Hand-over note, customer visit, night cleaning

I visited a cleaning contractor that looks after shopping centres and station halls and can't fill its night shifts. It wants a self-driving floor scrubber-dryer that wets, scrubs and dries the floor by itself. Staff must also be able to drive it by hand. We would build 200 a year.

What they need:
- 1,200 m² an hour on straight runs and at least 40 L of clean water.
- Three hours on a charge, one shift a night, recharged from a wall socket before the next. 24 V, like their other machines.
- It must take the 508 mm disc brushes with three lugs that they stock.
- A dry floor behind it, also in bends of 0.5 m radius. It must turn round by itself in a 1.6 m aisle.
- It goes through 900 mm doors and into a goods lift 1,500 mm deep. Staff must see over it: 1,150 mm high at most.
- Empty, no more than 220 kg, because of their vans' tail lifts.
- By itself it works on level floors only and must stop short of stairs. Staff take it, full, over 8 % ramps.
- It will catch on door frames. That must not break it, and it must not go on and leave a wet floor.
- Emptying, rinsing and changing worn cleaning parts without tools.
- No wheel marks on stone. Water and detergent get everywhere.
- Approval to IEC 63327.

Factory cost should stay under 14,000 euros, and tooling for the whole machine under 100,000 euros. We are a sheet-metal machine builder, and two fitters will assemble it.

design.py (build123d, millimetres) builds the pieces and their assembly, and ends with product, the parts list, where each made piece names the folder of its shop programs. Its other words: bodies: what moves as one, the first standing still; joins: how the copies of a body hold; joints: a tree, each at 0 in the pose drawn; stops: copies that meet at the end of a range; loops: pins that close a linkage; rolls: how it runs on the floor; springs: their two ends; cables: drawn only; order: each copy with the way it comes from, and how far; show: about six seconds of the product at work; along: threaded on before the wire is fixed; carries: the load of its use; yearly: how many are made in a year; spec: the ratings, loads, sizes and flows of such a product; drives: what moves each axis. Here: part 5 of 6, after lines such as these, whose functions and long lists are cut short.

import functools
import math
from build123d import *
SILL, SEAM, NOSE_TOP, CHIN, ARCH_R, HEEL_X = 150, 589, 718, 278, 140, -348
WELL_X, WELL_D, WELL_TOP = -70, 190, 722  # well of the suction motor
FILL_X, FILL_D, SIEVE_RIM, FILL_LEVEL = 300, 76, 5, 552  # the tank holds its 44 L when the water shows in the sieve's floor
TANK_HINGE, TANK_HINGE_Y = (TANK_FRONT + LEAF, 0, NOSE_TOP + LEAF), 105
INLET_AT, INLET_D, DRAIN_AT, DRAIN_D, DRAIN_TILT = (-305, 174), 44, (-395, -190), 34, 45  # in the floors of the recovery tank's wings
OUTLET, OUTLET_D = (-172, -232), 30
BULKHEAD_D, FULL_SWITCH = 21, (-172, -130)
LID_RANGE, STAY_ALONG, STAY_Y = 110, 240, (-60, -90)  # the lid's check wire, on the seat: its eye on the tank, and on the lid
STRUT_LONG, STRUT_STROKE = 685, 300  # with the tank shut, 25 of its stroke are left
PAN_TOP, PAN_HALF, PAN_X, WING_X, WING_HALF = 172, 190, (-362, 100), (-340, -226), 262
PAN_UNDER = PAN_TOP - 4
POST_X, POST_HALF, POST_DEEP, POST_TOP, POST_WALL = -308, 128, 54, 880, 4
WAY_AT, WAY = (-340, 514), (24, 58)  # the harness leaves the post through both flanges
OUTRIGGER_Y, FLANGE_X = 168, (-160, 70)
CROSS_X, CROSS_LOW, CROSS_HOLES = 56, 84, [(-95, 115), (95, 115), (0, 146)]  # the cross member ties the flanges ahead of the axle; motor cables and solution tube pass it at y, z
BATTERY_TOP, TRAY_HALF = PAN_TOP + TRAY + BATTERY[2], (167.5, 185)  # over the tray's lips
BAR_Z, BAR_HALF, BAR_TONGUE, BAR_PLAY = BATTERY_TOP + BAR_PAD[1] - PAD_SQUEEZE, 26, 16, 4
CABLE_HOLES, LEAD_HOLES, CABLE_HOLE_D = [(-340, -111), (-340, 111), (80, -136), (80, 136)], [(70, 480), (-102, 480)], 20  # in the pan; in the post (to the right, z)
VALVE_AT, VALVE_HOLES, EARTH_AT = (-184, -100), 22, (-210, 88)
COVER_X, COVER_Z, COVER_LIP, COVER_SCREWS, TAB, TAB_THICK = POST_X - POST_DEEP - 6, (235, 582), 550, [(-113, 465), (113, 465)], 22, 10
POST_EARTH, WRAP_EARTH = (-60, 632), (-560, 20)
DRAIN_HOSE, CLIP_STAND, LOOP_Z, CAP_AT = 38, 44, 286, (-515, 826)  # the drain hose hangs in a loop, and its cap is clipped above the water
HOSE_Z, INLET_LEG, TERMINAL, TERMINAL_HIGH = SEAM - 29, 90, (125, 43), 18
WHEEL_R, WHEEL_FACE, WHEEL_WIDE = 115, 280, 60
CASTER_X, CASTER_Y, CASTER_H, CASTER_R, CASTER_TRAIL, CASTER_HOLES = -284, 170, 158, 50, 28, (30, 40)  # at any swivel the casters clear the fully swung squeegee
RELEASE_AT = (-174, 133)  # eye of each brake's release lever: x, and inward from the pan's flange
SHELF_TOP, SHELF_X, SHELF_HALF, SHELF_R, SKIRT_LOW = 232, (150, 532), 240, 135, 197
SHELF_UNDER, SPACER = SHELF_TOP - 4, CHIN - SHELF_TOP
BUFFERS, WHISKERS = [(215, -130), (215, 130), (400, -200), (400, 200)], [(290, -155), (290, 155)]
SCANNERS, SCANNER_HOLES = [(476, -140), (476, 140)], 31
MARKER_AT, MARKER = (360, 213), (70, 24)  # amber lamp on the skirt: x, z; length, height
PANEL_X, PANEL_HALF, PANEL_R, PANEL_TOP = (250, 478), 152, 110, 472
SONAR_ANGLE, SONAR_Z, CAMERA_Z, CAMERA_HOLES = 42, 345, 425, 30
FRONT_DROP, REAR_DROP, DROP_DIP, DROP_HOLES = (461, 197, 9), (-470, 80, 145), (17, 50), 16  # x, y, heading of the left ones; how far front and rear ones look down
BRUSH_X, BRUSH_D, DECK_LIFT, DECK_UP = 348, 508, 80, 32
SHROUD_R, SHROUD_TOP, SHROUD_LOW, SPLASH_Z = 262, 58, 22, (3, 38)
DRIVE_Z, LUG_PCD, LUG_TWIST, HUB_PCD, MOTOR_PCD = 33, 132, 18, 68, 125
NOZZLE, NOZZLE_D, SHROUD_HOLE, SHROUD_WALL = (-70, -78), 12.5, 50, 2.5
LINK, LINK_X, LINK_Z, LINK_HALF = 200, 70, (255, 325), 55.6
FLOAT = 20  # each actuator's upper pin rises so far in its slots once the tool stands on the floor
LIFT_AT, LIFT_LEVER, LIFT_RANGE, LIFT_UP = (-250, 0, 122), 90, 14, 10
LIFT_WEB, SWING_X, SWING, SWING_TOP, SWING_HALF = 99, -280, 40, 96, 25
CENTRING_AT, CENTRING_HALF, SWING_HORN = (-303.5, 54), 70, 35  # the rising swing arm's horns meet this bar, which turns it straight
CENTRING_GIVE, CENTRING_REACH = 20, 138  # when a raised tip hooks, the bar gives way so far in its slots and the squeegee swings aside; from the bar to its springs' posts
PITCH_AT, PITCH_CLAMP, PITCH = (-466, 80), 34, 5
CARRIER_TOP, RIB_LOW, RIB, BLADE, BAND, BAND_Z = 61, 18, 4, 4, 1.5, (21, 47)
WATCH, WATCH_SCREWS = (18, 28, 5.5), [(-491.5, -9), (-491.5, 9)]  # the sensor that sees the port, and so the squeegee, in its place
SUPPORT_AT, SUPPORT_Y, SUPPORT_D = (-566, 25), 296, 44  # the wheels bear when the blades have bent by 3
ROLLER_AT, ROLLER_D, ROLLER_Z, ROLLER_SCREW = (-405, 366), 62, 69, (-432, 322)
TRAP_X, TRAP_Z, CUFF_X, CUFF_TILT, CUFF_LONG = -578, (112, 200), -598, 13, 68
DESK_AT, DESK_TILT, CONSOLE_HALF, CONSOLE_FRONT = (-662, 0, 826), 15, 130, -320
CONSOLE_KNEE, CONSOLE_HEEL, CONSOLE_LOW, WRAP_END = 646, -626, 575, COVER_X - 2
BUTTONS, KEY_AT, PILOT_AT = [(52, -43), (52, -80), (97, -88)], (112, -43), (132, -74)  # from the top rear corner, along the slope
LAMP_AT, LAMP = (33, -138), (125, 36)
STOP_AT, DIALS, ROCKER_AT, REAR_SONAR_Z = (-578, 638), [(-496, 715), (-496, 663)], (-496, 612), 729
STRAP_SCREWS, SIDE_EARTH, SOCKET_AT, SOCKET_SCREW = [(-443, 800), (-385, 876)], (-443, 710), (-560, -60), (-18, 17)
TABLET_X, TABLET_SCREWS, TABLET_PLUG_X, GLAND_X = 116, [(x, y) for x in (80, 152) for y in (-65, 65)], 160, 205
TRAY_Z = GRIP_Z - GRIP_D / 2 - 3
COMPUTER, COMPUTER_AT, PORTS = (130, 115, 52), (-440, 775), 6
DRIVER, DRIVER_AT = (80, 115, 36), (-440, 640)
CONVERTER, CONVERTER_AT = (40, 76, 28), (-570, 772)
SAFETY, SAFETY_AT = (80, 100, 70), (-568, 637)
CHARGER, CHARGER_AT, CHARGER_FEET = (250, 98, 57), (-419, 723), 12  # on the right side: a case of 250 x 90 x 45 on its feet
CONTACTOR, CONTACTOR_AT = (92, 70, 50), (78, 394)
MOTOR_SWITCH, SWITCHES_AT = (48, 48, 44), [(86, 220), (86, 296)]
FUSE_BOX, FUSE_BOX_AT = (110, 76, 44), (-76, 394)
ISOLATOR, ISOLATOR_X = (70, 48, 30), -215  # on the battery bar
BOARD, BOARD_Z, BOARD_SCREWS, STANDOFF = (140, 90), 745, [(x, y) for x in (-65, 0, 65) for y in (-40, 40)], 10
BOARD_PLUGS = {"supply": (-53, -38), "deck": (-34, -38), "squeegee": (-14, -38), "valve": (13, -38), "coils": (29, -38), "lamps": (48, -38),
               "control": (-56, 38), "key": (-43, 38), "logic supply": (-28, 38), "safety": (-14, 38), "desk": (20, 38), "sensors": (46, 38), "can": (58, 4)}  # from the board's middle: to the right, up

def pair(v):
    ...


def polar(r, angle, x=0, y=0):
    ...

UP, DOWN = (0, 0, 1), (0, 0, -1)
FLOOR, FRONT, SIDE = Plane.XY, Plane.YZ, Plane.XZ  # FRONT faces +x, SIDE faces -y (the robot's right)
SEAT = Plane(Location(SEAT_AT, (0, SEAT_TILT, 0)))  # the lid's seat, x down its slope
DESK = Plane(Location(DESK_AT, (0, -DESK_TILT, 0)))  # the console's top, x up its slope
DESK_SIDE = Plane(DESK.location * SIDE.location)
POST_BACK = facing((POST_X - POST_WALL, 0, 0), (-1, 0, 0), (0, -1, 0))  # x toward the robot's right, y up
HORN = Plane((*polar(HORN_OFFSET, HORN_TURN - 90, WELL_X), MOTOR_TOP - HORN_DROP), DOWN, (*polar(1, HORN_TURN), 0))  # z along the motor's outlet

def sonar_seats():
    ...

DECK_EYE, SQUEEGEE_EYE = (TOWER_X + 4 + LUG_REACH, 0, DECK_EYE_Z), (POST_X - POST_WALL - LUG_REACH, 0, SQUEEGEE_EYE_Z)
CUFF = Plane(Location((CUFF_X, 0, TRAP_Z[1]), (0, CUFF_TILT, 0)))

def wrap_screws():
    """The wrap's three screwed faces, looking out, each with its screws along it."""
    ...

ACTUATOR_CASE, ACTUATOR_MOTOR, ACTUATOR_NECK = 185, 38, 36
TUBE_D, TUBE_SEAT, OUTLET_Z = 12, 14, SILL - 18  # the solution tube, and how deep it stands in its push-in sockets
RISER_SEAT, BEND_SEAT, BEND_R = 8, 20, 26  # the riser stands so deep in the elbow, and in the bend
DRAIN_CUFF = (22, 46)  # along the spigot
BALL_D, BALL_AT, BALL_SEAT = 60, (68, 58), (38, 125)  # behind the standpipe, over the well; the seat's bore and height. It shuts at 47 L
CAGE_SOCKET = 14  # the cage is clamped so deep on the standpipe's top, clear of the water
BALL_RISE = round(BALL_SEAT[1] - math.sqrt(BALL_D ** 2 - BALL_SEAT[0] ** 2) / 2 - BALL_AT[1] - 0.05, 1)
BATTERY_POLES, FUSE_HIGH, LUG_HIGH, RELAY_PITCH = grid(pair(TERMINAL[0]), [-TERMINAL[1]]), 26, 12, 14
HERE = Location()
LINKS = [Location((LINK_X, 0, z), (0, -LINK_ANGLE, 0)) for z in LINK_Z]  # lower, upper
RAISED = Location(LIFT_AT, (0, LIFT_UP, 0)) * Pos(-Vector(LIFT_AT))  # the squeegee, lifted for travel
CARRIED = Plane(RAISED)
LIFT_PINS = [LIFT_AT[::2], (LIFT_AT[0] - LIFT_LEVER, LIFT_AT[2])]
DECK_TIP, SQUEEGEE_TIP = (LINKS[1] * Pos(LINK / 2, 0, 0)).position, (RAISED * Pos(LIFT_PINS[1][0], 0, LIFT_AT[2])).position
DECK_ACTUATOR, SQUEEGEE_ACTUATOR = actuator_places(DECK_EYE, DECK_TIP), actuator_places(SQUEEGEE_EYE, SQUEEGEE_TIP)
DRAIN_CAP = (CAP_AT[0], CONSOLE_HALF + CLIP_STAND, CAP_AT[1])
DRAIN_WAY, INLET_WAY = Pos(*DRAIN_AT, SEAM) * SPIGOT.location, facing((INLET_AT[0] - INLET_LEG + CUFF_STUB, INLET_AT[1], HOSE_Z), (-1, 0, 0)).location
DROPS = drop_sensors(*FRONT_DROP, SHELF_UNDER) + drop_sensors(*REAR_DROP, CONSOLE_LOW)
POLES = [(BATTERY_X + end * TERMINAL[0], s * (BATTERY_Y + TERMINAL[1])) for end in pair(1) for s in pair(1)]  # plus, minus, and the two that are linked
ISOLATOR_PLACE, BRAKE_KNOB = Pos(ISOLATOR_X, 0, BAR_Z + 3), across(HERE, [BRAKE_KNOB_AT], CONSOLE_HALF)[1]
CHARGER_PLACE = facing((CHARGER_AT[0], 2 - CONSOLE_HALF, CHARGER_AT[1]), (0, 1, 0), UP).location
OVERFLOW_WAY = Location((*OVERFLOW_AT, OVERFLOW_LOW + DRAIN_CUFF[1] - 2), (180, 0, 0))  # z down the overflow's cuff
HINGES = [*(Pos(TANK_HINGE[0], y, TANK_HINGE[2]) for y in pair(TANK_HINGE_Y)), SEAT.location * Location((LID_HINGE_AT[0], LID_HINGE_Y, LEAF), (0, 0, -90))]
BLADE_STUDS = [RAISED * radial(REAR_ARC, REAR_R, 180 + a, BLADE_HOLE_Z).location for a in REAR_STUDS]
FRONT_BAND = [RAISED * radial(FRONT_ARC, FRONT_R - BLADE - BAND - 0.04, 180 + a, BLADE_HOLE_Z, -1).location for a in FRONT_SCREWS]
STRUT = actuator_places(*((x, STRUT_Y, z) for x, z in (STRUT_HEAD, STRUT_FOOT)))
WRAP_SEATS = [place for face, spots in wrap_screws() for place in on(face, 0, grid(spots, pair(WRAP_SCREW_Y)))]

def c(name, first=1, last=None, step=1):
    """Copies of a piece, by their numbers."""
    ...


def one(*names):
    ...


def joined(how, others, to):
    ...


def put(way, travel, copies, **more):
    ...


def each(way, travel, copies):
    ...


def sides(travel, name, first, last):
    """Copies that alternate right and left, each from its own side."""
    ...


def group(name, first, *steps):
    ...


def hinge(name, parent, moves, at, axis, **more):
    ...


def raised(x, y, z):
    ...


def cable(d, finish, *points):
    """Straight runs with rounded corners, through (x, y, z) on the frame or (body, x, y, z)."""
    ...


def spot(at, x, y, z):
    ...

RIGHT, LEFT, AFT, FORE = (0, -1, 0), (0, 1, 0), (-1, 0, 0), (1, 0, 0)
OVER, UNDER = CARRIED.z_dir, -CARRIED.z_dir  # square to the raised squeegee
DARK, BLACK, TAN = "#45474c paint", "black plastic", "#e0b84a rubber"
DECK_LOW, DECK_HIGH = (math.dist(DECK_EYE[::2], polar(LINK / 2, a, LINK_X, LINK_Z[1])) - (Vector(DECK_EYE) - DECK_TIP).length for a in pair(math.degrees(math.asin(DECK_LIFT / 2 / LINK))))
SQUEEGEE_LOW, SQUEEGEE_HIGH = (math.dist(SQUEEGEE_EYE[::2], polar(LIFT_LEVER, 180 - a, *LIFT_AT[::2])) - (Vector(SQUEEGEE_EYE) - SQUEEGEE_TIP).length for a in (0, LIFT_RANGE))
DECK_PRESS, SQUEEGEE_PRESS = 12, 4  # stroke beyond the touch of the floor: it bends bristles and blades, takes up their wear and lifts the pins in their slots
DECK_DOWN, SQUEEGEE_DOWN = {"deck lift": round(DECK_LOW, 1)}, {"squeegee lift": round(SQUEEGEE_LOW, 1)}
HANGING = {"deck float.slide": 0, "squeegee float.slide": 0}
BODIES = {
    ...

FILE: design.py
    "squeegee": [*one("Pitch bracket", "Squeegee top", "Rear rib", "Front rib", "Port", "Rear blade", "Front blade", "Long band", "Short band", "Front band", "Latch", "Trap", "Trap clamp", "Hose cuff"),
                 *c("Dam", 1, 2), *c("Weld nut", 1, 4), *c("Roller axle", 1, 2), *c("Blade stud", 1, 5), "Squeegee sensor-1", *c("Watch screw", 1, 2),
                 *c("Star knob", 2, 3), *c("Wheel bracket", 1, 2), *c("Band screw", 1, 5), *c("Roller screw", 1, 2), *c("Lock nut", 2, 3), *c("Roller arm", 1, 2), *c("Arm screw", 1, 2), *c("Arm nut", 1, 2)],
    "recovery tank": [*one("Recovery tank", "Motor gasket", "Suction motor", "Motor ring", "Float cage", "Riser", "Full switch", "Lid gasket", "Hinge stop leaf", "Standpipe", "Cage clamp", "Long tank seal"), "Hinge pin-3",
                      *one("Strut bracket", "Stay eye", "Stay screw"), "Strut screw-2", "Strut nut-2", *c("Tank insert", 5, 7), *c("Tank screw", 1, 2), *c("Motor sleeve", 1, 3),
                      *one("Tank elbow", "Inlet bend", "Drain spigot", "Drain cuff", "Exhaust elbow"), "Hose cuff-2", *c("Hose clamp", 1, 2),
                      *c("Motor insert", 1, 3), *c("Ring washer", 1, 3), *c("Ring screw", 1, 3), *c("Hinge leaf", 3, 4), *c("Hinge insert", 5, 10), *c("Hinge screw", 5, 10)],
    "lid": ["Lid-1", "Hinge leaf-5", *c("Hinge insert", 11, 12), *c("Hinge screw", 11, 12), "Tank insert-8", "Stay eye-2", "Stay screw-2"],
    "fill cover": one("Fill cover"), "float": one("Float ball"),
}

LID_BRASS = ["Tank insert-8", *c("Hinge insert", 11, 12)]
WRAP_NUTS = [[f"Wrap nut-{k + 1}" for k, seat in enumerate(WRAP_SEATS) if seat.position.Y * s > 0] for s in pair(1)]  # right, left

JOINS = [
    # MIG fillets on chassis, deck and handle; TIG on squeegee and exhaust
    *joined("weld", [*c("Caster pad", 1, 2), *c("Lift lug", 1, 2), *c("Centring lug", 1, 2), *c("Outrigger", 1, 2), *one("Cross member", "Tower", "Post", "Battery tray")], "Pan-1"),
    *joined("weld", c("Outrigger", 1, 2), "Cross member-1"), *joined("weld", c("Blade stud", 1, 5), "Rear rib-1"),
    ["Latch-1", "Short band-1", "weld"],  # spot-welded; its hook draws both bands tight round the rear blade, between the two end studs
    *joined("weld", c("Actuator lug", 1, 2), "Tower-1"), *joined("weld", c("Actuator lug", 3, 4) + c("Cover tab", 1, 2), "Post-1"), *joined("weld", [*c("Outrigger", 1, 2), *c("Cover tab", 3, 6), "Shelf skirt-1"], "Shelf-1"),
    *joined("weld", c("Deck lug", 1, 2), "Deck plate-1"), *joined("weld", one("Handle", "Handle stand"), "Handle tray-1"), ["Exhaust pipe-1", "Exhaust foot-1", "weld"],
    *joined("weld", [*one("Rear rib", "Front rib", "Port"), *c("Wheel bracket", 1, 2), *c("Weld nut", 1, 4)], "Squeegee top-1"), *joined("press", c("Dam", 1, 2), "Squeegee top-1"),
    *(j for k in (1, 2) for j in joined("press", [*c("Bearing outer ring", 2 * k - 1, 2 * k), f"Shaft seal-{k}"], f"Bearing housing-{k}") + joined("press", c("Bearing inner ring", 2 * k - 1, 2 * k), f"Axle-{k}")),
    *joined("snap", c("Circlip", 1, 2), "Axle-1"), *joined("snap", c("Circlip", 3, 4), "Axle-2"),
    *joined("snap", c("E-clip", 1, 19), [p for p in c("Pivot pin", 1, 7) + one("Float pin") for _ in range(2)] + one("Clevis pin", "Centring bar", "Centring bar")),
    *joined("press", c("Pivot bush", 1, 4), "Deck link-1"), *joined("press", c("Pivot bush", 5, 10), "Deck link-2"), *joined("press", c("Pivot bush", 11, 14), "Lift arm-1"),
    *joined("press", one("Swing bush", "Pitch nut"), "Swing arm-1"),
    ["Brush-1", "Drive plate-1", "snap"],  # a bayonet: three lugs carry it, and the fingers of the catch keep it from turning back
    ["Skirt clamp-1", "Splash skirt-1", "clamp"], ["Splash skirt-1", "Shroud-1", "clamp"], ["Trap-1", "Port-1", "press"], ["Trap clamp-1", "Trap-1", "clamp"], ["Hose cuff-1", "Trap-1", "press"],
    ["Grommet-1", "Console wrap-1", "press"], *joined("press", c("Pan grommet", 1, 4), "Pan-1"), *joined("press", c("Pan grommet", 7, 9), "Cross member-1"),
    *joined("press", c("Lamp nut", 1, 4), "Shelf skirt-1"), ["Sheet nut-1", "Rear cover-1", "press"],
    *joined("press", [*c("Lamp nut", 5, 6), *c("Sheet nut", 2, 4, 2), *c("Charger stud", 1, 2), *WRAP_NUTS[0]], "Console right-1"), ["Rocker-1", "Console right-1", "snap"],
    *joined("press", [*c("Lamp nut", 7, 8), *c("Sheet nut", 3, 5, 2), "Sheet nut-6", *WRAP_NUTS[1]], "Console left-1"),
    *joined("press", c("Post nut", 1, 6) + c("Edge trim", 1, 2) + c("Pan grommet", 5, 6), "Post-1"), *joined("press", c("Bar nut", 1, 2), "Tower-1"),
    ["Drain cap-1", "Drain clip-2", "snap"], *joined("rests", c("Battery", 1, 2), "Battery tray-1"), *joined("glue", c("Bar pad", 1, 2), "Battery bar-1"),
    *joined("press", c("Tank insert", 1, 4) + c("Hinge insert", 1, 4), "Solution tank-1"), *joined("press", LID_BRASS, "Lid-1"),
    *joined("press", c("Tank insert", 5, 7) + c("Hinge insert", 5, 10) + c("Motor insert", 1, 3), "Recovery tank-1"),
    # Standpipe, overflow and the fittings that carry a hose or the strainer are welded into the tanks with a hot tool, and the riser into its elbow
    *joined("weld", one("Tank boss", "Overflow pipe"), "Solution tank-1"), *joined("weld", one("Tank elbow", "Drain spigot", "Standpipe"), "Recovery tank-1"), ["Riser-1", "Tank elbow-1", "weld"],
    ["Small tank seal-1", "Solution tank-1", "press"], *joined("press", one("Long tank seal", "Lid gasket"), "Recovery tank-1"), ["Fill sieve-1", "Solution tank-1", "rests"],
    *joined("press", one("Empty switch", "Full switch", "Float cage"), one("Small tank seal", "Long tank seal", "Standpipe")), ["Cage clamp-1", "Float cage-1", "clamp"],
    *joined("press", ["Hose cuff-2", *one("Inlet bend", "Drain cuff", "Exhaust elbow", "Exhaust seal")], one("Tank elbow", "Riser", "Drain spigot", "Suction motor", "Exhaust pipe")),
    ["Drain cuff-2", "Overflow pipe-1", "press"], *joined("clamp", c("Hose clamp", 1, 3), one("Exhaust elbow") + c("Drain cuff", 1, 2)),
    ["Motor gasket-1", "Suction motor-1", "glue"], ["Touch screen-1", "Touch panel-1", "glue"],
    *joined("press", c("Hinge pin", 1, 3), [*c("Hinge leaf", 1, 2), "Hinge stop leaf-1"]),
]

JOINTS = [
    *(j for side, s in (("right", -1), ("left", 1)) for j in (
        hinge(f"{side} drive", "frame", f"{side} wheel", (0, s * PAN_HALF, WHEEL_R), LEFT),
        hinge(f"{side} swivel", "frame", f"{side} caster fork", (CASTER_X, s * CASTER_Y, CASTER_H - 17), UP),
        hinge(f"{side} caster", f"{side} caster fork", f"{side} caster wheel", (CASTER_X - CASTER_TRAIL, s * CASTER_Y, CASTER_R), LEFT))),
    hinge("upper pivot", "frame", "upper link", LINKS[1].position, LEFT),
    hinge("lower pivot", "frame", "lower link", LINKS[0].position, LEFT),
    hinge("deck pivot", "upper link", "deck", (LINKS[1] * Pos(LINK, 0, 0)).position, LEFT),
    hinge("brush", "deck", "brush", (BRUSH_X, 0, DECK_UP + SHROUD_TOP + 20), UP),
    *({"name": f"{tool} float", "type": "turn-slide", "on": "frame", "moves": f"{tool} pin", "at": list(eye), "axis": UP, "about": LEFT, "range": [0, FLOAT], "after": down, "holds_by": "load"}
      for tool, eye, down in (("deck", DECK_EYE, DECK_DOWN), ("squeegee", SQUEEGEE_EYE, SQUEEGEE_DOWN))),
    hinge("deck eye", "deck pin", "deck actuator", DECK_EYE, LEFT),
    {"name": "deck lift", "type": "slide", "on": "deck actuator", "moves": "deck rod", "at": list(DECK_TIP), "axis": list(-DECK_ACTUATOR[0].z_dir), "range": [round(DECK_HIGH, 1), round(DECK_LOW + DECK_PRESS, 1)], "after": HANGING},
    hinge("lift pivot", "frame", "lift arm", LIFT_AT, LEFT),
    hinge("squeegee eye", "squeegee pin", "squeegee actuator", SQUEEGEE_EYE, LEFT),
    {"name": "squeegee lift", "type": "slide", "on": "squeegee actuator", "moves": "squeegee rod", "at": list(SQUEEGEE_TIP), "axis": list(-SQUEEGEE_ACTUATOR[0].z_dir), "range": [round(SQUEEGEE_HIGH, 1), round(SQUEEGEE_LOW + SQUEEGEE_PRESS, 1)], "after": HANGING},
    hinge("swing", "lift arm", "swing arm", raised(SWING_X, 0, SWING_TOP - 1), OVER, range=pair(SWING), after={**SQUEEGEE_DOWN, **HANGING}),
    {"name": "bar give", "type": "turn-slide", "on": "frame", "moves": "centring bar", "at": [CENTRING_AT[0], 0, CENTRING_AT[1]], "axis": AFT, "about": LEFT, "range": [0, CENTRING_GIVE], "holds_by": "load"},
    hinge("pitch", "swing arm", "squeegee", raised(PITCH_AT[0], 0, PITCH_AT[1]), LEFT, range=pair(PITCH), holds_by=["Star knob-1", "Pitch bracket-1"]),
    *(j for side, s in (("right", -1), ("left", 1)) for j in (
        hinge(f"{side} support", "squeegee", f"{side} support wheel", raised(SUPPORT_AT[0], s * (SUPPORT_Y - 8), SUPPORT_AT[1]), LEFT),
        hinge(f"{side} end roller", "squeegee", f"{side} roller", raised(ROLLER_AT[0], s * ROLLER_AT[1], ROLLER_Z + 8), OVER))),
    {"name": "filler", "type": "slide", "on": "frame", "moves": "fill cover", "at": [FILL_X, 0, NOSE_TOP], "axis": UP, "range": [0, 800], "loose": True},
    {"name": "float", "type": "slide", "on": "recovery tank", "moves": "float", "at": [WELL_X - BALL_AT[0], 0, WELL_TOP + BALL_AT[1]], "axis": UP, "range": [0, BALL_RISE], "holds_by": "load"},
    # The drained tank shuts by its weight (50 N m against the gas spring's 20), and the spring holds it open with 22 N m.
    # Before it is tipped, the suction hose's cuff is pulled off the tank's elbow and the drain hose out of its clips; the exhaust parts at its sponge seal
    hinge("tank tip", "frame", "recovery tank", TANK_HINGE, LEFT, range=[0, 90], holds_by=["Gas spring-1", "Gas rod-1"]),
    hinge("strut foot", "frame", "gas rod", STRUT[1].origin, LEFT),
    {"name": "strut", "type": "slide", "on": "gas rod", "moves": "gas spring", "at": list(STRUT[0].from_local_coords((0, 0, -STRUT_STROKE - 35))), "axis": list(STRUT[0].z_dir)},
    hinge("lid", "recovery tank", "lid", HINGES[2].position, -SEAT.x_dir, range=[0, LID_RANGE], holds_by="hand"),
]


def hub_steps(k, out, inward):
    rings = [[f"Bearing outer ring-{n}", f"Bearing inner ring-{n}"] for n in (2 * k - 1, 2 * k)]
    return [{"put": [f"Traction motor-{k}", f"Traction output-{k}"], "path": [[0, 6 * inward[1], 0], [0, 0, -130]]},
            group(f"hub {k}", c("Bearing housing", k), put(inward, 40, c("Shaft seal", k)), *(put(inward, 35, r) for r in rings), put(out, 120, c("Axle", k)),
                  put(inward, 80, c("Circlip", 2 * k - 1)), put(FORE, 20, c("Key", 2 * k - 1, 2 * k))),
            put(out, 85, [f"@hub {k}"]), put(out, 30, c("Housing screw", 4 * k - 3, 4 * k)), put(inward, 10, c("Circlip", 2 * k))]


def wheel_steps(k, out):
    return [put(out, 70, [f"Wheel centre-{k}", f"Tyre-{k}"]), put(out, 15, c("End washer", k)), put(out, 25, c("End screw", k)),
            put(DOWN, 40, [f"Caster plate-{k}", f"Caster fork-{k}", f"Caster wheel-{k}"]), put(DOWN, 16, c("Caster screw", 4 * k - 3, 4 * k))]


def bushed(name, piece, first, last):
    return group(name, [piece], put(LEFT, 10, c("Pivot bush", first, last, 2)), put(RIGHT, 10, c("Pivot bush", first + 1, last, 2)))


def pinned(pin, clip, base=HERE):
    return [put(RIGHT, {"Pivot": 120, "Centring": 152, "Float": 75, "Clevis": 45}[pin.split()[0]], [pin]), put(-Plane(base).z_dir, 18, c("E-clip", clip, clip + ("Clevis" not in pin)))]


def out_of(place):
    return Plane(place).z_dir


def wrap_nuts(side):
    return [put(-face.z_dir, 8, WRAP_NUTS[side][2 * k:2 * k + 2]) for k, (face, _) in enumerate(wrap_screws())]


ORDER = [
    {"put": ["Pan-1"]}, put(DOWN, 20, c("Caster pad", 1, 2) + c("Lift lug", 1, 2) + c("Centring lug", 1, 2)),
    put(DOWN, 115, one("Cross member")), put(FORE, 80, c("Outrigger", 1, 2)),
    put(UP, 20, one("Tower", "Post")), put(FORE, 40, c("Actuator lug", 1, 2)), put(AFT, 40, c("Actuator lug", 3, 4) + c("Cover tab", 1, 2)), put(UP, 60, one("Battery tray")),
    group("shelf", one("Shelf"), put(DOWN, 20, one("Shelf skirt")), put(UP, 20, c("Cover tab", 3, 6))), put(UP, 60, ["@shelf"]),
    put(UP, 15, c("Pan grommet", 1, 4)), put(FORE, 15, c("Pan grommet", 5, 9)), put(LEFT, 10, c("Lamp nut", 1, 2) + c("Post nut", 1, 5, 2)), put(RIGHT, 10, c("Lamp nut", 3, 4) + c("Post nut", 2, 6, 2)), *sides(12, "Edge trim", 1, 2),
    put(FORE, 10, c("Bar nut", 1, 2)),
    put(RIGHT, 20, one("Gas spring", "Gas rod")), put(RIGHT, 36, one("Strut screw")), put(LEFT, 15, one("Strut nut")),
    *hub_steps(1, RIGHT, LEFT), *hub_steps(2, LEFT, RIGHT),

    put(DOWN, 40, c("Front drop sensor", 1, 2)), put(DOWN, 40, c("Sensor screw", 1, 4)),
    put(DOWN, 50, c("Bumper switch", 1, 2)), put(LEFT, 30, c("Switch screw", 1, 2)), put(RIGHT, 30, c("Switch screw", 3, 4)),
    *sides(15, "Marker lamp", 1, 2), put(RIGHT, 15, c("Lamp screw", 1, 2)), put(LEFT, 15, c("Lamp screw", 3, 4)),
    put(DOWN, 50, c("Spacer", 1, 4)), put(DOWN, 30, c("Buffer", 1, 4)), put(UP, 65, c("Spacer screw", 1, 4)), put(DOWN, 110, one("Bumper")), put(DOWN, 15, c("Bumper screw", 1, 4)),

    group("deck", one("Deck plate"), put(UP, 20, c("Deck lug", 1, 2)), put(UP, 300, one("Brush motor", "Brush shaft")), put(DOWN, 50, one("Shroud")), put(DOWN, 20, c("Motor screw", 1, 4)),
          put(DOWN, 30, one("Splash skirt")), put(DOWN, 40, one("Skirt clamp")), put(UP, 15, one("Nozzle")), put(DOWN, 15, one("Nozzle nut")), put(DOWN, 40, one("Brush hub")),
          group("drive plate", one("Drive plate"), put(UP, 10, one("Lug catch")), put(UP, 12, c("Catch screw", 1, 3))), put(DOWN, 30, one("Hub cushion")), put(DOWN, 25, ["@drive plate"]),
          put(DOWN, 25, c("Drive sleeve", 1, 4)), put(DOWN, 30, c("Hub screw", 1, 4)), put(DOWN, 20, ["Hub cushion-2"]), put(DOWN, 15, one("Hub washer")), put(DOWN, 20, ["End screw-3"])),
    put(DOWN, 400, ["@deck"]),
    bushed("lower link", "Deck link-1", 1, 4), put(UP, 340, ["@lower link"]), *pinned("Pivot pin-1", 1, LINKS[0]), *pinned("Pivot pin-2", 3, LINKS[0]),
    bushed("upper link", "Deck link-2", 5, 10), put(UP, 280, ["@upper link"]), *pinned("Pivot pin-3", 5, LINKS[1]), *pinned("Pivot pin-4", 7, LINKS[1]),
    put(LEFT, 15, ["Spring post-3"]), put(RIGHT, 15, ["Spring post-4"]), *sides(15, "Post screw", 2, 3),
    {"put": one("Deck actuator", "Deck rod"), "path": [[20, 0, 10], [0, 0, 260]]}, *pinned("Float pin-1", 15), put(FORE, 30, c("Deck spring", 1, 2)),
    put(UP, 60, c("Pin sleeve", 1, 2)), *pinned("Pivot pin-5", 9, LINKS[1]),

    bushed("arm", "Lift arm-1", 11, 14),
    group("linkage", ["@arm"], put(UNDER, 15, one("Thrust washer")),
          group("swing arm", one("Swing arm"), put(UNDER, 10, one("Swing bush")), put(LEFT, 10, one("Pitch nut")), put(UNDER, 15, one("Spring post")), *each(OVER, 25, one("Stop collar", "Collar screw"))),
          put(UNDER, 30, ["@swing arm"]),
          put(UNDER, 30, one("Swing washer")), put(UNDER, 35, one("Swing screw")), put(OVER, 30, one("Swing nut")), put(UNDER, 15, ["Spring post-2"]), put(OVER, 15, one("Post screw")),
          group("bracket", one("Pitch bracket"), put(OVER, 15, one("Squeegee sensor")), put(OVER, 12, c("Watch screw", 1, 2))),
          put(UNDER, 25, one("Centring spring")), put(UNDER, 35, ["@bracket"]), put(RIGHT, 70, one("Pitch bolt")), put(LEFT, 15, one("Lock nut")), put(RIGHT, 18, one("Star knob"))),
    put(AFT, 60, one("Squeegee actuator", "Squeegee rod")), put(AFT, 40, c("Slot washer", 1, 2)), *pinned("Clevis pin-1", 17), put(DOWN, 30, c("Pin sleeve", 3, 4)),
    put(DOWN, 80, ["@linkage"]), *pinned("Pivot pin-6", 11, RAISED), *pinned("Pivot pin-7", 13, RAISED), *pinned("Centring bar-1", 18),
    put(LEFT, 15, ["Spring post-5"]), put(RIGHT, 15, ["Spring post-6"]), *sides(15, "Post screw", 4, 5), put(DOWN, 30, c("Bar spring", 1, 2)),
    group("exhaust", one("Exhaust pipe"), put(DOWN, 20, one("Exhaust foot")), put(UP, 15, one("Exhaust seal"))), {"put": ["@exhaust"], "path": [[0, 0, 16], [0, -30, 0], [0, 0, 410]]}, put(UP, 15, c("Exhaust screw", 1, 2)),
    {"put": one("Solution valve"), "path": [[0, -10, -10], [0, 0, -120]]}, put(DOWN, 90, one("Antistatic strap")), put(DOWN, 15, c("Valve screw", 1, 2) + one("Earth screw")),

    put(AFT, 60, one("Fuse box", "Contactor") + c("Motor switch", 1, 2) + c("Standoff", 1, 6)), put(AFT, 15, [*c("Unit screw", 1, 8), "Earth screw-2"]),
    put(AFT, 50, one("IO board")), put(AFT, 12, c("Board screw", 1, 6)),
    group("panel", one("Front panel"), put(AFT, 15, one("Depth camera")), put(FORE, 12, c("Camera screw", 1, 2)),
          *(step for k, seat in enumerate(sonar_seats()) for step in (put(seat.z_dir, 30, c("Sonar", k + 1)), put(-seat.z_dir, 25, c("Sensor nut", k + 1))))),
    put(UP, 20, c("Tank foot", 1, 2)),

    group("solution tank", one("Solution tank"), put(DOWN, 15, c("Tank insert", 1, 4) + one("Tank boss", "Small tank seal")), put(UP, 15, c("Hinge insert", 1, 4)),
          put(DOWN, 75, one("Overflow pipe")), *each(DOWN, 30, ["Drain cuff-2", "Hose clamp-3"]), put(UP, 15, c("Hinge leaf", 1, 2)), put(UP, 15, c("Hinge screw", 1, 4))),
    put(UP, 750, ["@solution tank"]), put(DOWN, 170, c("Foot washer", 1, 2)), *({"put": c("Foot washer", k), "path": [[0, 0, -45], [0, y, 0]]} for k, y in zip((3, 4), pair(110))),
    put(DOWN, 45, c("Rear foot screw", 1, 2)), put(DOWN, 70, c("Front foot screw", 1, 2)),
    put(DOWN, 100, one("Strainer", "Strainer cap", "Empty switch")),
    put(FORE, 300, ["@panel"]), *sides(130, "Panel screw", 1, 4), put(UP, 70, c("Laser scanner", 1, 2)), {"put": c("Scanner screw", 1, 4), "path": [[0, 0, 25], [200, 0, 0]]},
    group("cover", one("Rear cover"), put(FORE, 10, one("Sheet nut"))), {"put": ["@cover"], "path": [[0, 0, 28], [-110, 0, 0]]}, put(AFT, 12, c("Cover screw", 1, 2)),
    *wheel_steps(1, RIGHT), *wheel_steps(2, LEFT),
    put(UP, 720, c("Battery", 1, 2)), group("bar", one("Battery bar"), put(DOWN, 15, c("Bar pad", 1, 2))),
    {"put": ["@bar"], "turn": {"at": [POST_X, 0, BAR_Z + 3], "axis": RIGHT, "angle": 20}, "path": [[19, 0, 6], [0, 0, 440]]}, put(AFT, 15, c("Bar screw", 1, 2)),
    put(UP, 30, one("Isolator", "Main fuse") + c("Pole lug", 1, 3)), put(UP, 15, c("Unit screw", 9, 10)),

    group("left side", one("Console left"), *wrap_nuts(1), put(RIGHT, 10, c("Lamp nut", 7, 8) + c("Sheet nut", 3, 5, 2) + ["Sheet nut-6"]), put(RIGHT, 40, one("Computer", "Traction driver", "Converter", "Safety relay")),
          put(LEFT, 15, c("Console screw", 1, 8)), put(RIGHT, 12, c("Console nut", 1, 8)), put(LEFT, 50, one("Brake knob")), put(RIGHT, 45, ["Panel nut-8"]),
          put(LEFT, 15, ["Signal lamp-2", "Side strap-2"]), put(LEFT, 15, c("Lamp screw", 7, 8) + c("Strap screw", 2, 4, 2))),
    group("right side", one("Console right"), *wrap_nuts(0), put(RIGHT, 15, c("Charger stud", 1, 2)), put(LEFT, 10, c("Lamp nut", 5, 6) + c("Sheet nut", 2, 4, 2)),
          put(RIGHT, 15, one("Switch plate", "Dial plate", "Signal lamp", "Side strap")), put(RIGHT, 15, c("Lamp screw", 5, 6) + c("Strap screw", 1, 3, 2) + ["Console screw-16"]), *each(LEFT, 14, ["Earth washer-1", "Console nut-16"]),
          put(RIGHT, 50, one("Reset button", "Pause button", "Start button", "Key switch", "Pilot lamp", "Rocker") + c("Dial", 1, 2)), put(RIGHT, 50, one("Stop switch", "Stop head")), put(LEFT, 45, c("Panel nut", 1, 7) + one("Pilot nut")),
          put(LEFT, 40, one("Charger")), put(LEFT, 12, c("Console nut", 17, 18))),
    put(UP, 320, ["@left side"]), put(UP, 320, ["@right side"]), *sides(12, "Cover screw", 3, 8),
    group("handle", one("Handle tray"), put(-DESK.z_dir, 20, one("Handle stand")), put(DESK.z_dir, 30, one("Handle")), put(DESK.z_dir, 30, one("Touch panel", "Touch screen")), put(-DESK.z_dir, 30, one("Run lever")),
          put(-DESK.z_dir, 15, c("Tablet screw", 1, 2) + c("Lever screw", 1, 2))),
    group("wrap", one("Console wrap"), put(DESK.z_dir, 10, one("Grommet")), put(DESK.z_dir, 30, ["@handle"]), put(-DESK.z_dir, 15, c("Stand screw", 1, 4)), put(DESK.z_dir, 12, c("Stand nut", 1, 4)),
          put(AFT, 30, ["Sonar-3"]), put(FORE, 25, ["Sensor nut-3"]), put(DOWN, 15, one("Mains inlet") + c("Drop sensor", 1, 2)), put(RIGHT, 12, one("Inlet screw")),
          put(DOWN, 40, c("Console screw", 9, 15)), put(UP, 12, c("Console nut", 9, 15))),
    put(AFT, 360, ["@wrap"]), put(DESK.z_dir, 10, c("Wrap screw", 1, 4)), put(AFT, 10, c("Wrap screw", 5, 8)), put(DOWN, 10, c("Wrap screw", 9, 12)),

    group("lid", one("Lid"), put(-SEAT.z_dir, 15, LID_BRASS), put(-SEAT.z_dir, 15, ["Hinge leaf-5"]), put(-SEAT.z_dir, 15, c("Hinge screw", 11, 12)), *each(-SEAT.z_dir, 20, ["Stay eye-2", "Stay screw-2"])),
    group("recovery tank", one("Recovery tank"), put(DOWN, 150, c("Tank insert", 5, 6) + c("Motor insert", 1, 3)), put(SEAT.z_dir, 15, ["Tank insert-7", *c("Hinge insert", 5, 6)]), put(FORE, 15, c("Hinge insert", 7, 10)),
          group("inlet", one("Tank elbow"), put(UP, 25, one("Riser"))), put(DOWN, 260, ["@inlet"]), put(DOWN, 15, one("Drain spigot", "Long tank seal")),
          {"put": one("Inlet bend"), "path": [[0, 0, BEND_SEAT + 1], [85, 0, 0], [0, -INLET_AT[1], -80], [160, 0, 0], [0, 0, 250]]}, put(DOWN, 260, one("Standpipe")),
          group("float valve", one("Float cage", "Float ball"), put(DOWN, 90, one("Cage clamp"))),
          {"put": ["@float valve"], "turn": {"at": [WELL_X, 0, WELL_TOP], "axis": UP, "angle": 50}, "path": [[0, 0, CAGE_SOCKET + 1], [8, 0, 0], [0, 0, 200]]}, put(DOWN, 150, one("Motor gasket")),
          group("suction", one("Suction motor"), *each(HORN.z_dir, 30, one("Hose clamp", "Exhaust elbow"))), put(DOWN, 150, ["@suction"]),
          put(DOWN, 140, c("Motor sleeve", 1, 3)), put(DOWN, 120, one("Motor ring")), put(DOWN, 90, c("Ring washer", 1, 3)), put(DOWN, 90, c("Ring screw", 1, 3)), put(DOWN, 230, one("Full switch")),
          *each(out_of(DRAIN_WAY), 30, ["Drain cuff-1", "Hose clamp-2"]),
          put(DOWN, 20, one("Strut bracket")), put(DOWN, 20, c("Tank screw", 1, 2)), *each(SEAT.z_dir, 20, one("Stay eye", "Stay screw")),
          put(SEAT.z_dir, 20, one("Lid gasket", "Hinge stop leaf")), put(SEAT.z_dir, 15, c("Hinge screw", 5, 6)), put(SEAT.z_dir, 120, ["@lid"]), put(-SEAT.x_dir, 95, ["Hinge pin-3"]),
          put(FORE, 15, c("Hinge leaf", 3, 4)), put(FORE, 15, c("Hinge screw", 7, 10))),
    put(UP, 500, ["@recovery tank"]), put(RIGHT, 92, ["Hinge pin-1"]), put(RIGHT, 92, ["Hinge pin-2"]),
    # The gas spring's head is screwed on with the tank tipped open, and the check wire with the lid open
    {"put": ["Strut screw-2"], "path": [[0, -35, 0], [-40, 0, -58], [0, 45, 0], [-760, 0, 0]]}, {"put": ["Strut nut-2"], "path": [[0, 12, 0], [-40, 0, -58], [-760, 0, 0]]},
    put(UP, 190, one("Fill sieve")), put(UP, 150, one("Fill cover")),
    *each(AFT, 50, one("Drain clip", "Clip screw") + ["Hose cuff-2"]), *each(LEFT, 50, ["Drain clip-2", "Clip screw-2", "Drain cap-1"]),

    group("rear rib", one("Rear rib"), *(put(out_of(place), 12, c("Blade stud", k + 1)) for k, place in enumerate(BLADE_STUDS))),
    group("short band", one("Short band"), put(out_of(BLADE_STUDS[-1]), 15, one("Latch"))),
    group("squeegee", one("Squeegee top"), put(UNDER, 10, c("Weld nut", 1, 4)), *each(UNDER, 20, ["@rear rib", "Front rib-1"]), put(OVER, 20, one("Port") + c("Wheel bracket", 1, 2)), put(UNDER, 50, c("Dam", 1, 2)),
          *({"put": [n], "path": [list(CARRIED.x_dir * -12), list(UNDER * 70)]} for n in ("Rear blade-1", "Long band-1", "@short band")), put(UNDER, 70, one("Front blade")), put(UNDER, 55, one("Front band")),
          *(put(out_of(place), 14, c("Band screw", k + 1)) for k, place in enumerate(FRONT_BAND)),
          put(UNDER, 50, c("Support wheel", 1, 2)), put(LEFT, 30, ["Roller screw-1"]), put(RIGHT, 30, ["Roller screw-2"]), *sides(15, "Lock nut", 2, 3),
          put(OVER, 20, c("Roller arm", 1, 2)), put(OVER, 45, c("Arm screw", 1, 2)), put(UNDER, 60, c("Arm nut", 1, 2)), put(OVER, 30, c("Roller", 1, 2)), put(OVER, 40, c("Roller axle", 1, 2))),
    put(UNDER, 110, ["@squeegee"]), put(OVER, 18, c("Star knob", 2, 3)), group("trap", one("Trap"), put(UNDER, 20, one("Trap clamp"))), put(OVER, 80, ["@trap"]),
    put(out_of(RAISED * CUFF.location), 45, one("Hose cuff")),
    put(DOWN, 60, one("Brush"), turn={"at": [BRUSH_X, 0, 0], "axis": UP, "angle": LUG_TWIST}),
]

WIRE, EARTH, TANK = "black rubber", "#9acd32 rubber", "recovery tank"
LANE_X, SIDE_LANE, LOOM_Y = POST_X - 38, 9 - POST_HALF, 189  # the harness runs down the post, and forward beside the batteries, which lift out between
LOOM = [(u, 5.5 * row) for row in range(-2, 3) for u in pair(2.7)] + [(0, -19), (0, 19)]  # places in its section
UNIT_X, RISE_X = POST_X - POST_WALL - 22, POST_X - POST_WALL - 16  # the sockets of the units in the post; leads rise from them in front of the harness
BOX_TOP, MAIN_TOP = FUSE_BOX_AT[1] + FUSE_BOX[0] / 2, CONTACTOR_AT[1] + CONTACTOR[0] / 2
SUCTION_SWITCH, BRUSH_SWITCH = (z for _, z in SWITCHES_AT)
RELAY_TERMINALS = ["contactor", "charger", "right rear drop", "left rear drop", "driver", "right drop", "left drop", "right bumper", "left bumper", "squeegee",
                   "stop", "right scanner", "left scanner", "right motor", "left motor", "brake knob", "reset", "run lever", "supply", "computer", "rear sonar"]


def lifted(point, z):
    return *point[:2], z


def terminal(k, z=526):
    """Up from a battery's pole."""
    return (*POLES[k], BATTERY_TOP + TERMINAL_HIGH + (LUG_HIGH if k else FUSE_HIGH)), (*POLES[k], z)


def isolator(s, end, y):
    """From the isolator's inlet (1) or outlet (-1) on the side s, out to y."""
    return [(ISOLATOR_X + end * ISOLATOR[0] / 4, s * out, BAR_Z + 3 + ISOLATOR[2] / 2) for out in (ISOLATOR[1] / 2, y)]


def fuse(k, y):
    """From a socket on the fuse box's right flank, counted from the top, out to y."""
    return [(UNIT_X, out, BOX_TOP - 19 - 12 * k) for out in (-FUSE_BOX[1] / 2 - FUSE_BOX_AT[0], y)]


def pole(z, end, y):
    """From a motor relay's inlet (1) or outlet (-1) to the middle of the post."""
    return [(UNIT_X, out, z + 12 * end) for out in (MOTOR_SWITCH[1] / 2 - SWITCHES_AT[0][0], y)]


def coil(z, x):
    return (x, SIDE_LANE, z + 12), (x, -MOTOR_SWITCH[1] / 2 - SWITCHES_AT[0][0], z + 12)


def charger(k, out=36):
    """From the charger's socket for mains (-1), interlock (0) or batteries (1), out to the left."""
    return [spot(Plane(CHARGER_PLACE), 15 - CHARGER[0] / 2, 25 * k, CHARGER[2] + d) for d in (0, out)]


def plug(name, pin=0, x=LANE_X):
    """From a plug of the IO board to the rear."""
    right, up = BOARD_PLUGS[name]
    return [(depth, -right - pin, BOARD_Z + up) for depth in (POST_X - POST_WALL - STANDOFF - 1.6, x)]


def socket(size, at, flank, z, out=22):
    """From a unit on the console's left side, out of its front (1) or rear (-1) flank."""
    return [(at[0] + flank * (size[1] / 2 + d), CONSOLE_HALF - 2 - size[2] / 2, at[1] + z) for d in (0, out)]

def port(flank, k, out=36):
    """From one of the computer's sockets, counted from below."""
    return socket(COMPUTER, COMPUTER_AT, flank, (k - (PORTS - 1) / 2) * COMPUTER[0] / PORTS, out)


def relay(name):
    """From a terminal on the safety controller's face, out to the right."""
    row, column = divmod(RELAY_TERMINALS.index(name), 5)
    return [(SAFETY_AT[0] + (column - 2) * RELAY_PITCH, CONSOLE_HALF - 6 - SAFETY[2] - d, SAFETY_AT[1] + (row - 2) * RELAY_PITCH) for d in (0, 48 - 6 * column)]


def forward(y, side, place, out=None, x=115):
    """Down the post at y, through its flange and along the bay's wall to x; then in to out."""
    u, z = LOOM[place][0], WAY_AT[1] + LOOM[place][1]
    wall = side * (LOOM_Y - u)
    return (LANE_X, y, 636), (WAY_AT[0] + u, y, z), (WAY_AT[0] + u, wall, z), (x, wall, z), *([(x, out, z)] if out else [])


def from_desk(at, spots, deep):
    return [[spot(at, x, y, CONSOLE_HALF + 2 - d) for d in (deep, 70)] for x, y in spots]


def to_motor(s, beside):
    """Down through the pan and back through the cross member to a traction motor's plug, so far outside the grommets' middles."""
    hole, (y, z) = CABLE_HOLES[3], CROSS_HOLES[1]
    return [(p[0], s * (p[1] + beside), p[2]) for p in ((*hole, 230), (*hole, PAN_UNDER - 16), (PAN_X[1], y, z), (-38, y, z))]


def side_leads(side, s):
    """Drop sensors, bumper switch, marker lamp, scanner, sonar, traction motor and signal lamp on one side."""
    low, seat, scanner = SHELF_UNDER - 16, sonar_seats()[s > 0], polar(25, -s * 135, SCANNERS[1][0], s * SCANNERS[1][1])
    drop, rear = Plane(DROPS[s > 0]), (REAR_DROP[0], s * REAR_DROP[1])
    return [cable(4, WIRE, *relay(f"{side} drop"), *forward(s * 33, s, 0, s * 120), (115, s * 120, low - 8), (180, s * 107, low - 8), (385, s * 113, low - 8), spot(drop, -40, 0, 24), spot(drop, -24, 0, 24)),
            cable(4, WIRE, *relay(f"{side} rear drop"), (*rear, 606), (*rear, CONSOLE_LOW)),
            cable(4, WIRE, *relay(f"{side} bumper"), *forward(s * 28, s, 1, s * 113), (115, s * 113, low), (238, s * 113, low), (252, s * 156, low), (WHISKERS[0][0] - 15, s * 156, low)),
            cable(4, WIRE, *plug("lamps", 2 * s), *forward(s * 23, s, 2, s * 107), (115, s * 107, low - 20), (372, s * 107, low - 20), (372, s * 190, low - 20),
                  (MARKER_AT[0], s * 214, MARKER_AT[1]), (MARKER_AT[0], s * SHELF_HALF, MARKER_AT[1])),
            cable(5, WIRE, *relay(f"{side} scanner"), *forward(s * 17, s, 3, s * 100), (115, s * 100, low), (436, s * 100, low), (*scanner, low)),
            cable(5, "blue rubber", *port(1, 2 + (s > 0)), (LANE_X, s * 50, 680), *forward(s * 50, s, 8, s * 93)[1:], (115, s * 93, low + 7), (150, s * 100, low + 7), (436, s * 100, low + 7), (*scanner, low + 7)),  # Ethernet
            cable(4, WIRE, *port(1, s > 0), (LANE_X, s * 11, 700), *forward(s * 11, s, 4, s * 66)[1:], (115, s * 66, 420), (245, s * 66, 420), (290, s * 93, 420), (370, s * 93, 420), spot(seat, 0, 0, -46), spot(seat, 0, 0, -22)),
            cable(10, "orange rubber", *socket(DRIVER, DRIVER_AT, 1, -27 * s, LANE_X + 382), (LANE_X, s * 42, 640 - 27 * s), *forward(s * 42, s, 10, s * 74, 126)[1:], *to_motor(s, 2.5)),
            cable(4, "yellow rubber", *relay(f"{side} motor"), *forward(s * 56, s, 9, s * 62, 126), *to_motor(s, -5.3)),  # brake, and the encoder's second channel
            cable(4, WIRE, *(spot(DESK_SIDE, *LAMP_AT, -s * y) for y in (CONSOLE_HALF, 40)), *plug("lamps", 5 * s, -380)[::-1])]


# Rails: 25.6 V, 100 A from two batteries in series; the main fuse sits on the plus pole, and 16 mm2 cores lead through the isolator to main contactor and fuse box.
#   Each thinner lead has its fuse where it starts. Always live: charger (20 A, 2.5 mm2), and key switch (5 A, 0.75 mm2, on contacts of 7 A or more),
#   which feeds safety controller and brakes, the traction driver's logic, the converter, the lamps (1 A) and the IO board's 5 V, 0.5 A.
#   Behind the contactor, whose poles lie in series: traction driver (40 A), the relays of brush (29 A) and suction (21 A), 40 A each, all on 6 mm2 twins of their own;
#   and the IO board's power stage (10 A, 1.25 mm2; valve and coils 2 A). 12 V, 5 A from the converter for computer, touch panel and front sonars; the camera draws on USB.
# Mains: the fused inlet feeds the charger; its earth goes to the studs on the console, and on to the chassis.
# The traction driver runs both wheel motors by one hybrid cable each, and talks to the computer over CAN. Each scanner sends its scans to the computer by an Ethernet lead of its own.
# The IO board drives both actuators (3 A bridges), the valve (pulsed, 0.4 to 1.4 L/min), two relay coils and the lamps; it reads buttons, dials, level switches,
#   the deck's potentiometer, the battery's voltage and the safety controller's run contact, and clears its outputs when that opens. No two of its sockets take the same plug.
# The safety controller has three separate cut-offs: the main contactor, the driver's two torque-off inputs, and the brakes, which it feeds itself. Its inputs must carry current, so a broken lead stops the robot too.
#   Protective stop (a scanner's field, the rear sonar): torque off, brakes shut, run contact open. The contactor stays in, and 2 s after the field is clear the robot goes on by itself.
#   Emergency stop (stop button, bumper, drop sensors, a lost squeegee, overspeed, charger on mains, brake knob): the contactor drops as well, and all drives, suction and valve lose power
#   until the reset button is pressed and the mirror contact is shut. Encoders and CAN stay alive on the logic supply.
#   It reads both encoders. Self-driving, it allows 0.8 m/s forward, turns on the spot with 0.3 m/s at the squeegee, and no reversing at all.
#   With the key at manual (1.2 m/s), the run lever takes the place of fields, sonar and drop sensors; at 0.3 m/s it also bridges the squeegee's sensor and, backward only, the bumper.
#   The robot drives while either of the lever's paddles is held. The computer slows the wheel whose paddle is let go to a third of the other's speed, and holds that one to 0.6 m/s.
# Pulled out, the brake knob opens both brakes by its Bowden cable, and the robot can be pushed without power.
CABLES = [
    cable(40, "#a9aba4 plastic", *(("squeegee", *spot(Plane(RAISED * CUFF.location), 0, 0, CUFF_LONG + z)) for z in (0, 42)),
          (-698, 14, 436), (-640, 50, HOSE_Z - 16), (-490, INLET_AT[1], HOSE_Z), (TANK, *spot(Plane(INLET_WAY), 0, 0, CUFF_LONG))),  # suction hose, screwed into a cuff at each end
    cable(DRAIN_HOSE, "#eef0f0 plastic", *((TANK, *spot(Plane(DRAIN_WAY), 0, 0, DRAIN_CUFF[1] + z)) for z in (0, 60)), *((COVER_X - CLIP_STAND, y, LOOP_Z) for y in pair(115)),
          (-484, 124, 446), (-502, 222, 556), lifted(DRAIN_CAP, 720), lifted(DRAIN_CAP, DRAIN_CAP[2] - 22)),  # drain hose, 32 bore, 1.1 m: it is opened above the water, then lowered to the drain
    cable(DRAIN_HOSE, "#eef0f0 plastic", *(spot(Plane(OVERFLOW_WAY), 0, 0, DRAIN_CUFF[1] + z) for z in (0, 50)), *((PAN_X[1] + 24, 25 - OUTRIGGER_Y, z) for z in (262, SILL))),  # overflow hose, between pan and shelf to the floor
    cable(TUBE_D, "clear", (OUTLET[0], OUTLET[1] + 34 - TUBE_SEAT, OUTLET_Z), (OUTLET[0], OUTLET[1] + 46, OUTLET_Z), *((VALVE_AT[0], VALVE_AT[1] - y, OUTLET_Z) for y in (48, 36 - TUBE_SEAT))),  # strainer to valve
    cable(TUBE_D, "clear", (VALVE_AT[0], VALVE_AT[1] + 36 - TUBE_SEAT, OUTLET_Z), (VALVE_AT[0], 0, OUTLET_Z), (-60, 0, OUTLET_Z), *((x, *CROSS_HOLES[2]) for x in (0, CROSS_X + 34)), (160, NOZZLE[1], SILL - 1),
          *(("deck", BRUSH_X + NOZZLE[0], NOZZLE[1], DECK_UP + SHROUD_TOP + z) for z in (63, 24, 24 - TUBE_SEAT))),  # valve to brush, all the way below the tank's floor
    cable(5, BLACK, *(spot(Plane(BRAKE_KNOB), 0, 0, z) for z in (-40, -100)), (-357, 70, 700), (-357, 80, 600), (-353, 1 - SIDE_LANE, 545), (-353, 1 - SIDE_LANE, 225),
          *((*CABLE_HOLES[1], z) for z in (195, 126)), *((RELEASE_AT[0], y, WHEEL_R) for y in (CABLE_HOLES[1][1], RELEASE_AT[1] - PAN_HALF))),  # Bowden cable: its sheath bears on the left lever, its wire draws the right one

    cable(8, WIRE, *terminal(2, 510), *terminal(3, 510)[::-1]),  # battery link
    cable(8, "red rubber", *terminal(0), (ISOLATOR_X + ISOLATOR[0] / 4, POLES[0][1], 526), *isolator(-1, 1, 80)[::-1]),  # main fuse to isolator
    cable(8, WIRE, *terminal(1, 512), (ISOLATOR_X + ISOLATOR[0] / 4, POLES[1][1], 512), *isolator(1, 1, 80)[::-1]),  # minus to isolator
    cable(8, "red rubber", *isolator(-1, -1, LEAD_HOLES[0][0]), spot(POST_BACK, *LEAD_HOLES[0], 26), (UNIT_X - 4, -LEAD_HOLES[0][0], MAIN_TOP)),  # on to the main contactor
    cable(8, WIRE, *isolator(1, -1, -LEAD_HOLES[1][0]), spot(POST_BACK, *LEAD_HOLES[1], 26), (UNIT_X - 4, -LEAD_HOLES[1][0], BOX_TOP)),  # and to the minus bar
    *(cable(8, "red rubber", *fuse(k, CONTACTOR[1] / 2 - CONTACTOR_AT[0])) for k in (0, 1)),  # live and switched plus to the fuse box
    *(cable(9, WIRE, *fuse(k, y + 28), fuse(k, y)[1], *pole(z, 1, y)[::-1]) for k, y, z in ((2, -38, BRUSH_SWITCH), (3, -29, SUCTION_SWITCH))),
    cable(9, WIRE, (RISE_X, 66, BOX_TOP), (RISE_X, 66, 530), (RISE_X, 110, 590), *socket(DRIVER, DRIVER_AT, 1, 0, 54)[::-1]),  # traction supply
    cable(6, WIRE, (RISE_X, 54, BOX_TOP), (RISE_X, 54, 560), (LANE_X, 53, 600), *plug("supply")[::-1]),  # the IO board's power stage
    cable(4, WIRE, (RISE_X, 46, BOX_TOP), (RISE_X, 46, 560), (-356, 62, 680), *plug("control", 0, -356)[::-1]),  # control supply
    cable(4, WIRE, *from_desk(DESK_SIDE, [KEY_AT], 40)[0], *plug("key", 0, -390)[::-1]),  # on to the key switch
    cable(7, WIRE, *charger(1), (-358, 40, 605), (RISE_X, 88, 560), (RISE_X, 88, BOX_TOP)),  # charger to batteries
    cable(9, WIRE, *pole(BRUSH_SWITCH, -1, -33), (LANE_X - 4, -36, 380), *forward(-36, 1, 11, 125, 140)[1:], (140, 125, 280), ("deck", 250, 125, 300),
          ("deck", BRUSH_X, 125, 335), ("deck", BRUSH_X, 74, 335)),  # brush motor, with a loop for the lift
    cable(9, WIRE, *pole(SUCTION_SWITCH, -1, -27), (LANE_X - 4, -27, 300), *forward(-27, -1, 11, x=60)[1:], (60, -165, 340), (142, -140, 340), (142, -140, 572),
          (TANK, WELL_X, -140, 572), (TANK, WELL_X, -46, 572)),  # suction motor; its loop pays out as the tank tips
    cable(7, WIRE, lifted(SOCKET_AT, CONSOLE_LOW), lifted(SOCKET_AT, 613), *charger(-1)[::-1]),  # mains to charger
    cable(3, EARTH, lifted(SOCKET_AT, CONSOLE_LOW), lifted(SOCKET_AT, 600), lifted(WRAP_EARTH, 600), lifted(WRAP_EARTH, CONSOLE_LOW + 12)),  # earth to the wrap's stud
    cable(3, EARTH, lifted(WRAP_EARTH, CONSOLE_LOW + 12), lifted(WRAP_EARTH, 600), (-440, WRAP_EARTH[1], 600), *(spot(POST_BACK, *POST_EARTH, z) for z in (66, 2))),  # on to the chassis
    cable(3, EARTH, lifted(WRAP_EARTH, CONSOLE_LOW + 12), lifted(WRAP_EARTH, 600), *((SIDE_EARTH[0] - x, y - CONSOLE_HALF, SIDE_EARTH[1]) for x, y in ((29, 70), (29, 12), (0, 12)))),  # and to the right side, under the charger
    cable(2, "stainless steel", *((body, *spot(SEAT, STAY_ALONG + x, y, z)) for body, x, y, z in (
        (TANK, 0, STAY_Y[0] + 7, 1), (TANK, -6, 160, 3), (TANK, 10, 160, 3), ("lid", 10, STAY_Y[1] + 16, 5), ("lid", 4, STAY_Y[1] + 6, 6)))),  # the lid's check wire

    cable(5, WIRE, *plug("deck"), *forward(-5, -1, 5, -64, 100), *(("deck actuator", *spot(DECK_ACTUATOR[0], 42, 0, z)) for z in (4, -ACTUATOR_NECK))),
    cable(5, WIRE, *plug("squeegee"), (LANE_X - 6, 6, 560), (LANE_X - 6, 6, 425), *(("squeegee actuator", *spot(SQUEEGEE_ACTUATOR[0], -8, 28, z)) for z in (36, -ACTUATOR_NECK))),
    cable(4, WIRE, *plug("valve"), (LANE_X - 6, SIDE_LANE, 620), (LANE_X + 2, SIDE_LANE + 5, 146), (-226, SIDE_LANE + 5, 146), (-226, VALVE_AT[1], 104), (VALVE_AT[0] - 15, VALVE_AT[1], 104)),
    cable(4, WIRE, *plug("sensors", 2), (LANE_X + 8, SIDE_LANE, 620), (LANE_X + 8, SIDE_LANE + 5, 151), (-208, SIDE_LANE + 7, 151), (-208, 40, 154), (OUTLET[0], 170, 116), (OUTLET[0], -OUTLET[1], 116), (OUTLET[0], -OUTLET[1], SILL - 14)),
    cable(4, WIRE, *plug("sensors", -2), *forward(-38, -1, 6, x=80), (80, -180, 340), (156, -165, 340), (156, -165, 556), (TANK, 60, FULL_SWITCH[1], 556), (TANK, *FULL_SWITCH, 556), (TANK, *FULL_SWITCH, SEAM - 14)),
    cable(4, WIRE, *port(1, 4), (LANE_X, 4, 720), *forward(4, -1, 7, -58)[1:], (115, -58, 450), (245, -58, 450), (290, -84, 450), (430, -84, 450), (430, 0, CAMERA_Z), (PANEL_X[1] - 26, 0, CAMERA_Z)),
    *side_leads("right", -1), *side_leads("left", 1),
    *(cable(2.5, WIRE, *plug("coils", pin), (x, SIDE_LANE, 640), *coil(z, x)) for pin, x, z in ((-2, -339, BRUSH_SWITCH), (2, -329, SUCTION_SWITCH))),

    cable(2.5, WIRE, *relay("contactor"), (-400, -20, 630), (RISE_X, -100, 560), (RISE_X, -100, MAIN_TOP)),  # coil and mirror contact
    cable(4, "yellow rubber", *relay("driver"), (-512, 30, 613), *socket(DRIVER, DRIVER_AT, -1, -27, 14)[::-1]),  # torque off, two channels
    cable(3, WIRE, *plug("logic supply", 3, -380), (-512, 40, 640), *socket(DRIVER, DRIVER_AT, -1, 0, 14)[::-1]),
    cable(3, WIRE, *relay("squeegee"), (-354, -60, 610), (-354, SIDE_LANE, 560), (-354, SIDE_LANE, 196), *((CABLE_HOLES[0][0] - 1, CABLE_HOLES[0][1] + 3, z) for z in (184, 138)), (-370, -66, 135),
          *(("lift arm", *raised(LIFT_PINS[1][0] - 10, y, LIFT_AT[2])) for y in (-40, -20)), ("lift arm", *raised(-385, 64, SWING_TOP + 12)),
          *(("swing arm", *raised(x, 0, SWING_TOP + 2)) for x in (-420, -440)), *(("squeegee", *raised(WATCH_SCREWS[0][0], 0, z)) for z in (SWING_TOP + 6, CARRIER_TOP + 3 + WATCH[2]))),  # tied to pin sleeve and swing arm, with one loop for the lift and one for the swing
    cable(3, WIRE, *relay("charger"), *charger(0, 48)[::-1]),  # interlock
    cable(5, "yellow rubber", *relay("stop"), *from_desk(SIDE, [STOP_AT], 42)[0][::-1]),
    cable(3, WIRE, *relay("reset"), *from_desk(DESK_SIDE, BUTTONS, 40)[0][::-1]),
    cable(3, WIRE, *relay("brake knob"), *(spot(Plane(BRAKE_KNOB), 0, 6, z) for z in (-70, -40))),
    cable(3, WIRE, *relay("run lever"), *(spot(DESK, x, y, z) for x, y, z in ((GLAND_X, 3.2, -40), (GLAND_X, 3.2, 60), (140, 20, TRAY_Z - 14), (TABLET_SCREWS[0][0] + 9, 20, TRAY_Z - 14)))),
    cable(4, WIRE, *relay("supply"), *plug("safety", 0, -370)[::-1]),  # with the run contact
    cable(4, WIRE, *relay("computer"), (-517, 30, 721), *port(-1, 0, 20)[::-1]),  # its state
    *(cable(3, WIRE, *start, *plug("desk", 3 * k - 7.5, -390)[::-1]) for k, start in enumerate(
        from_desk(DESK_SIDE, BUTTONS[1:], 40) + from_desk(DESK_SIDE, [PILOT_AT], 18) + from_desk(SIDE, DIALS, 40) + from_desk(SIDE, [ROCKER_AT], 22))),
    cable(4, WIRE, *plug("logic supply", 0, -370), (-515, 50, 782), *socket(CONVERTER, CONVERTER_AT, 1, 10, 17)[::-1]),
    cable(4, WIRE, socket(CONVERTER, CONVERTER_AT, 1, -10)[0], port(-1, 2)[0]),
    cable(4, WIRE, *port(1, 5, 22), *plug("can", 0, -360)[::-1]),
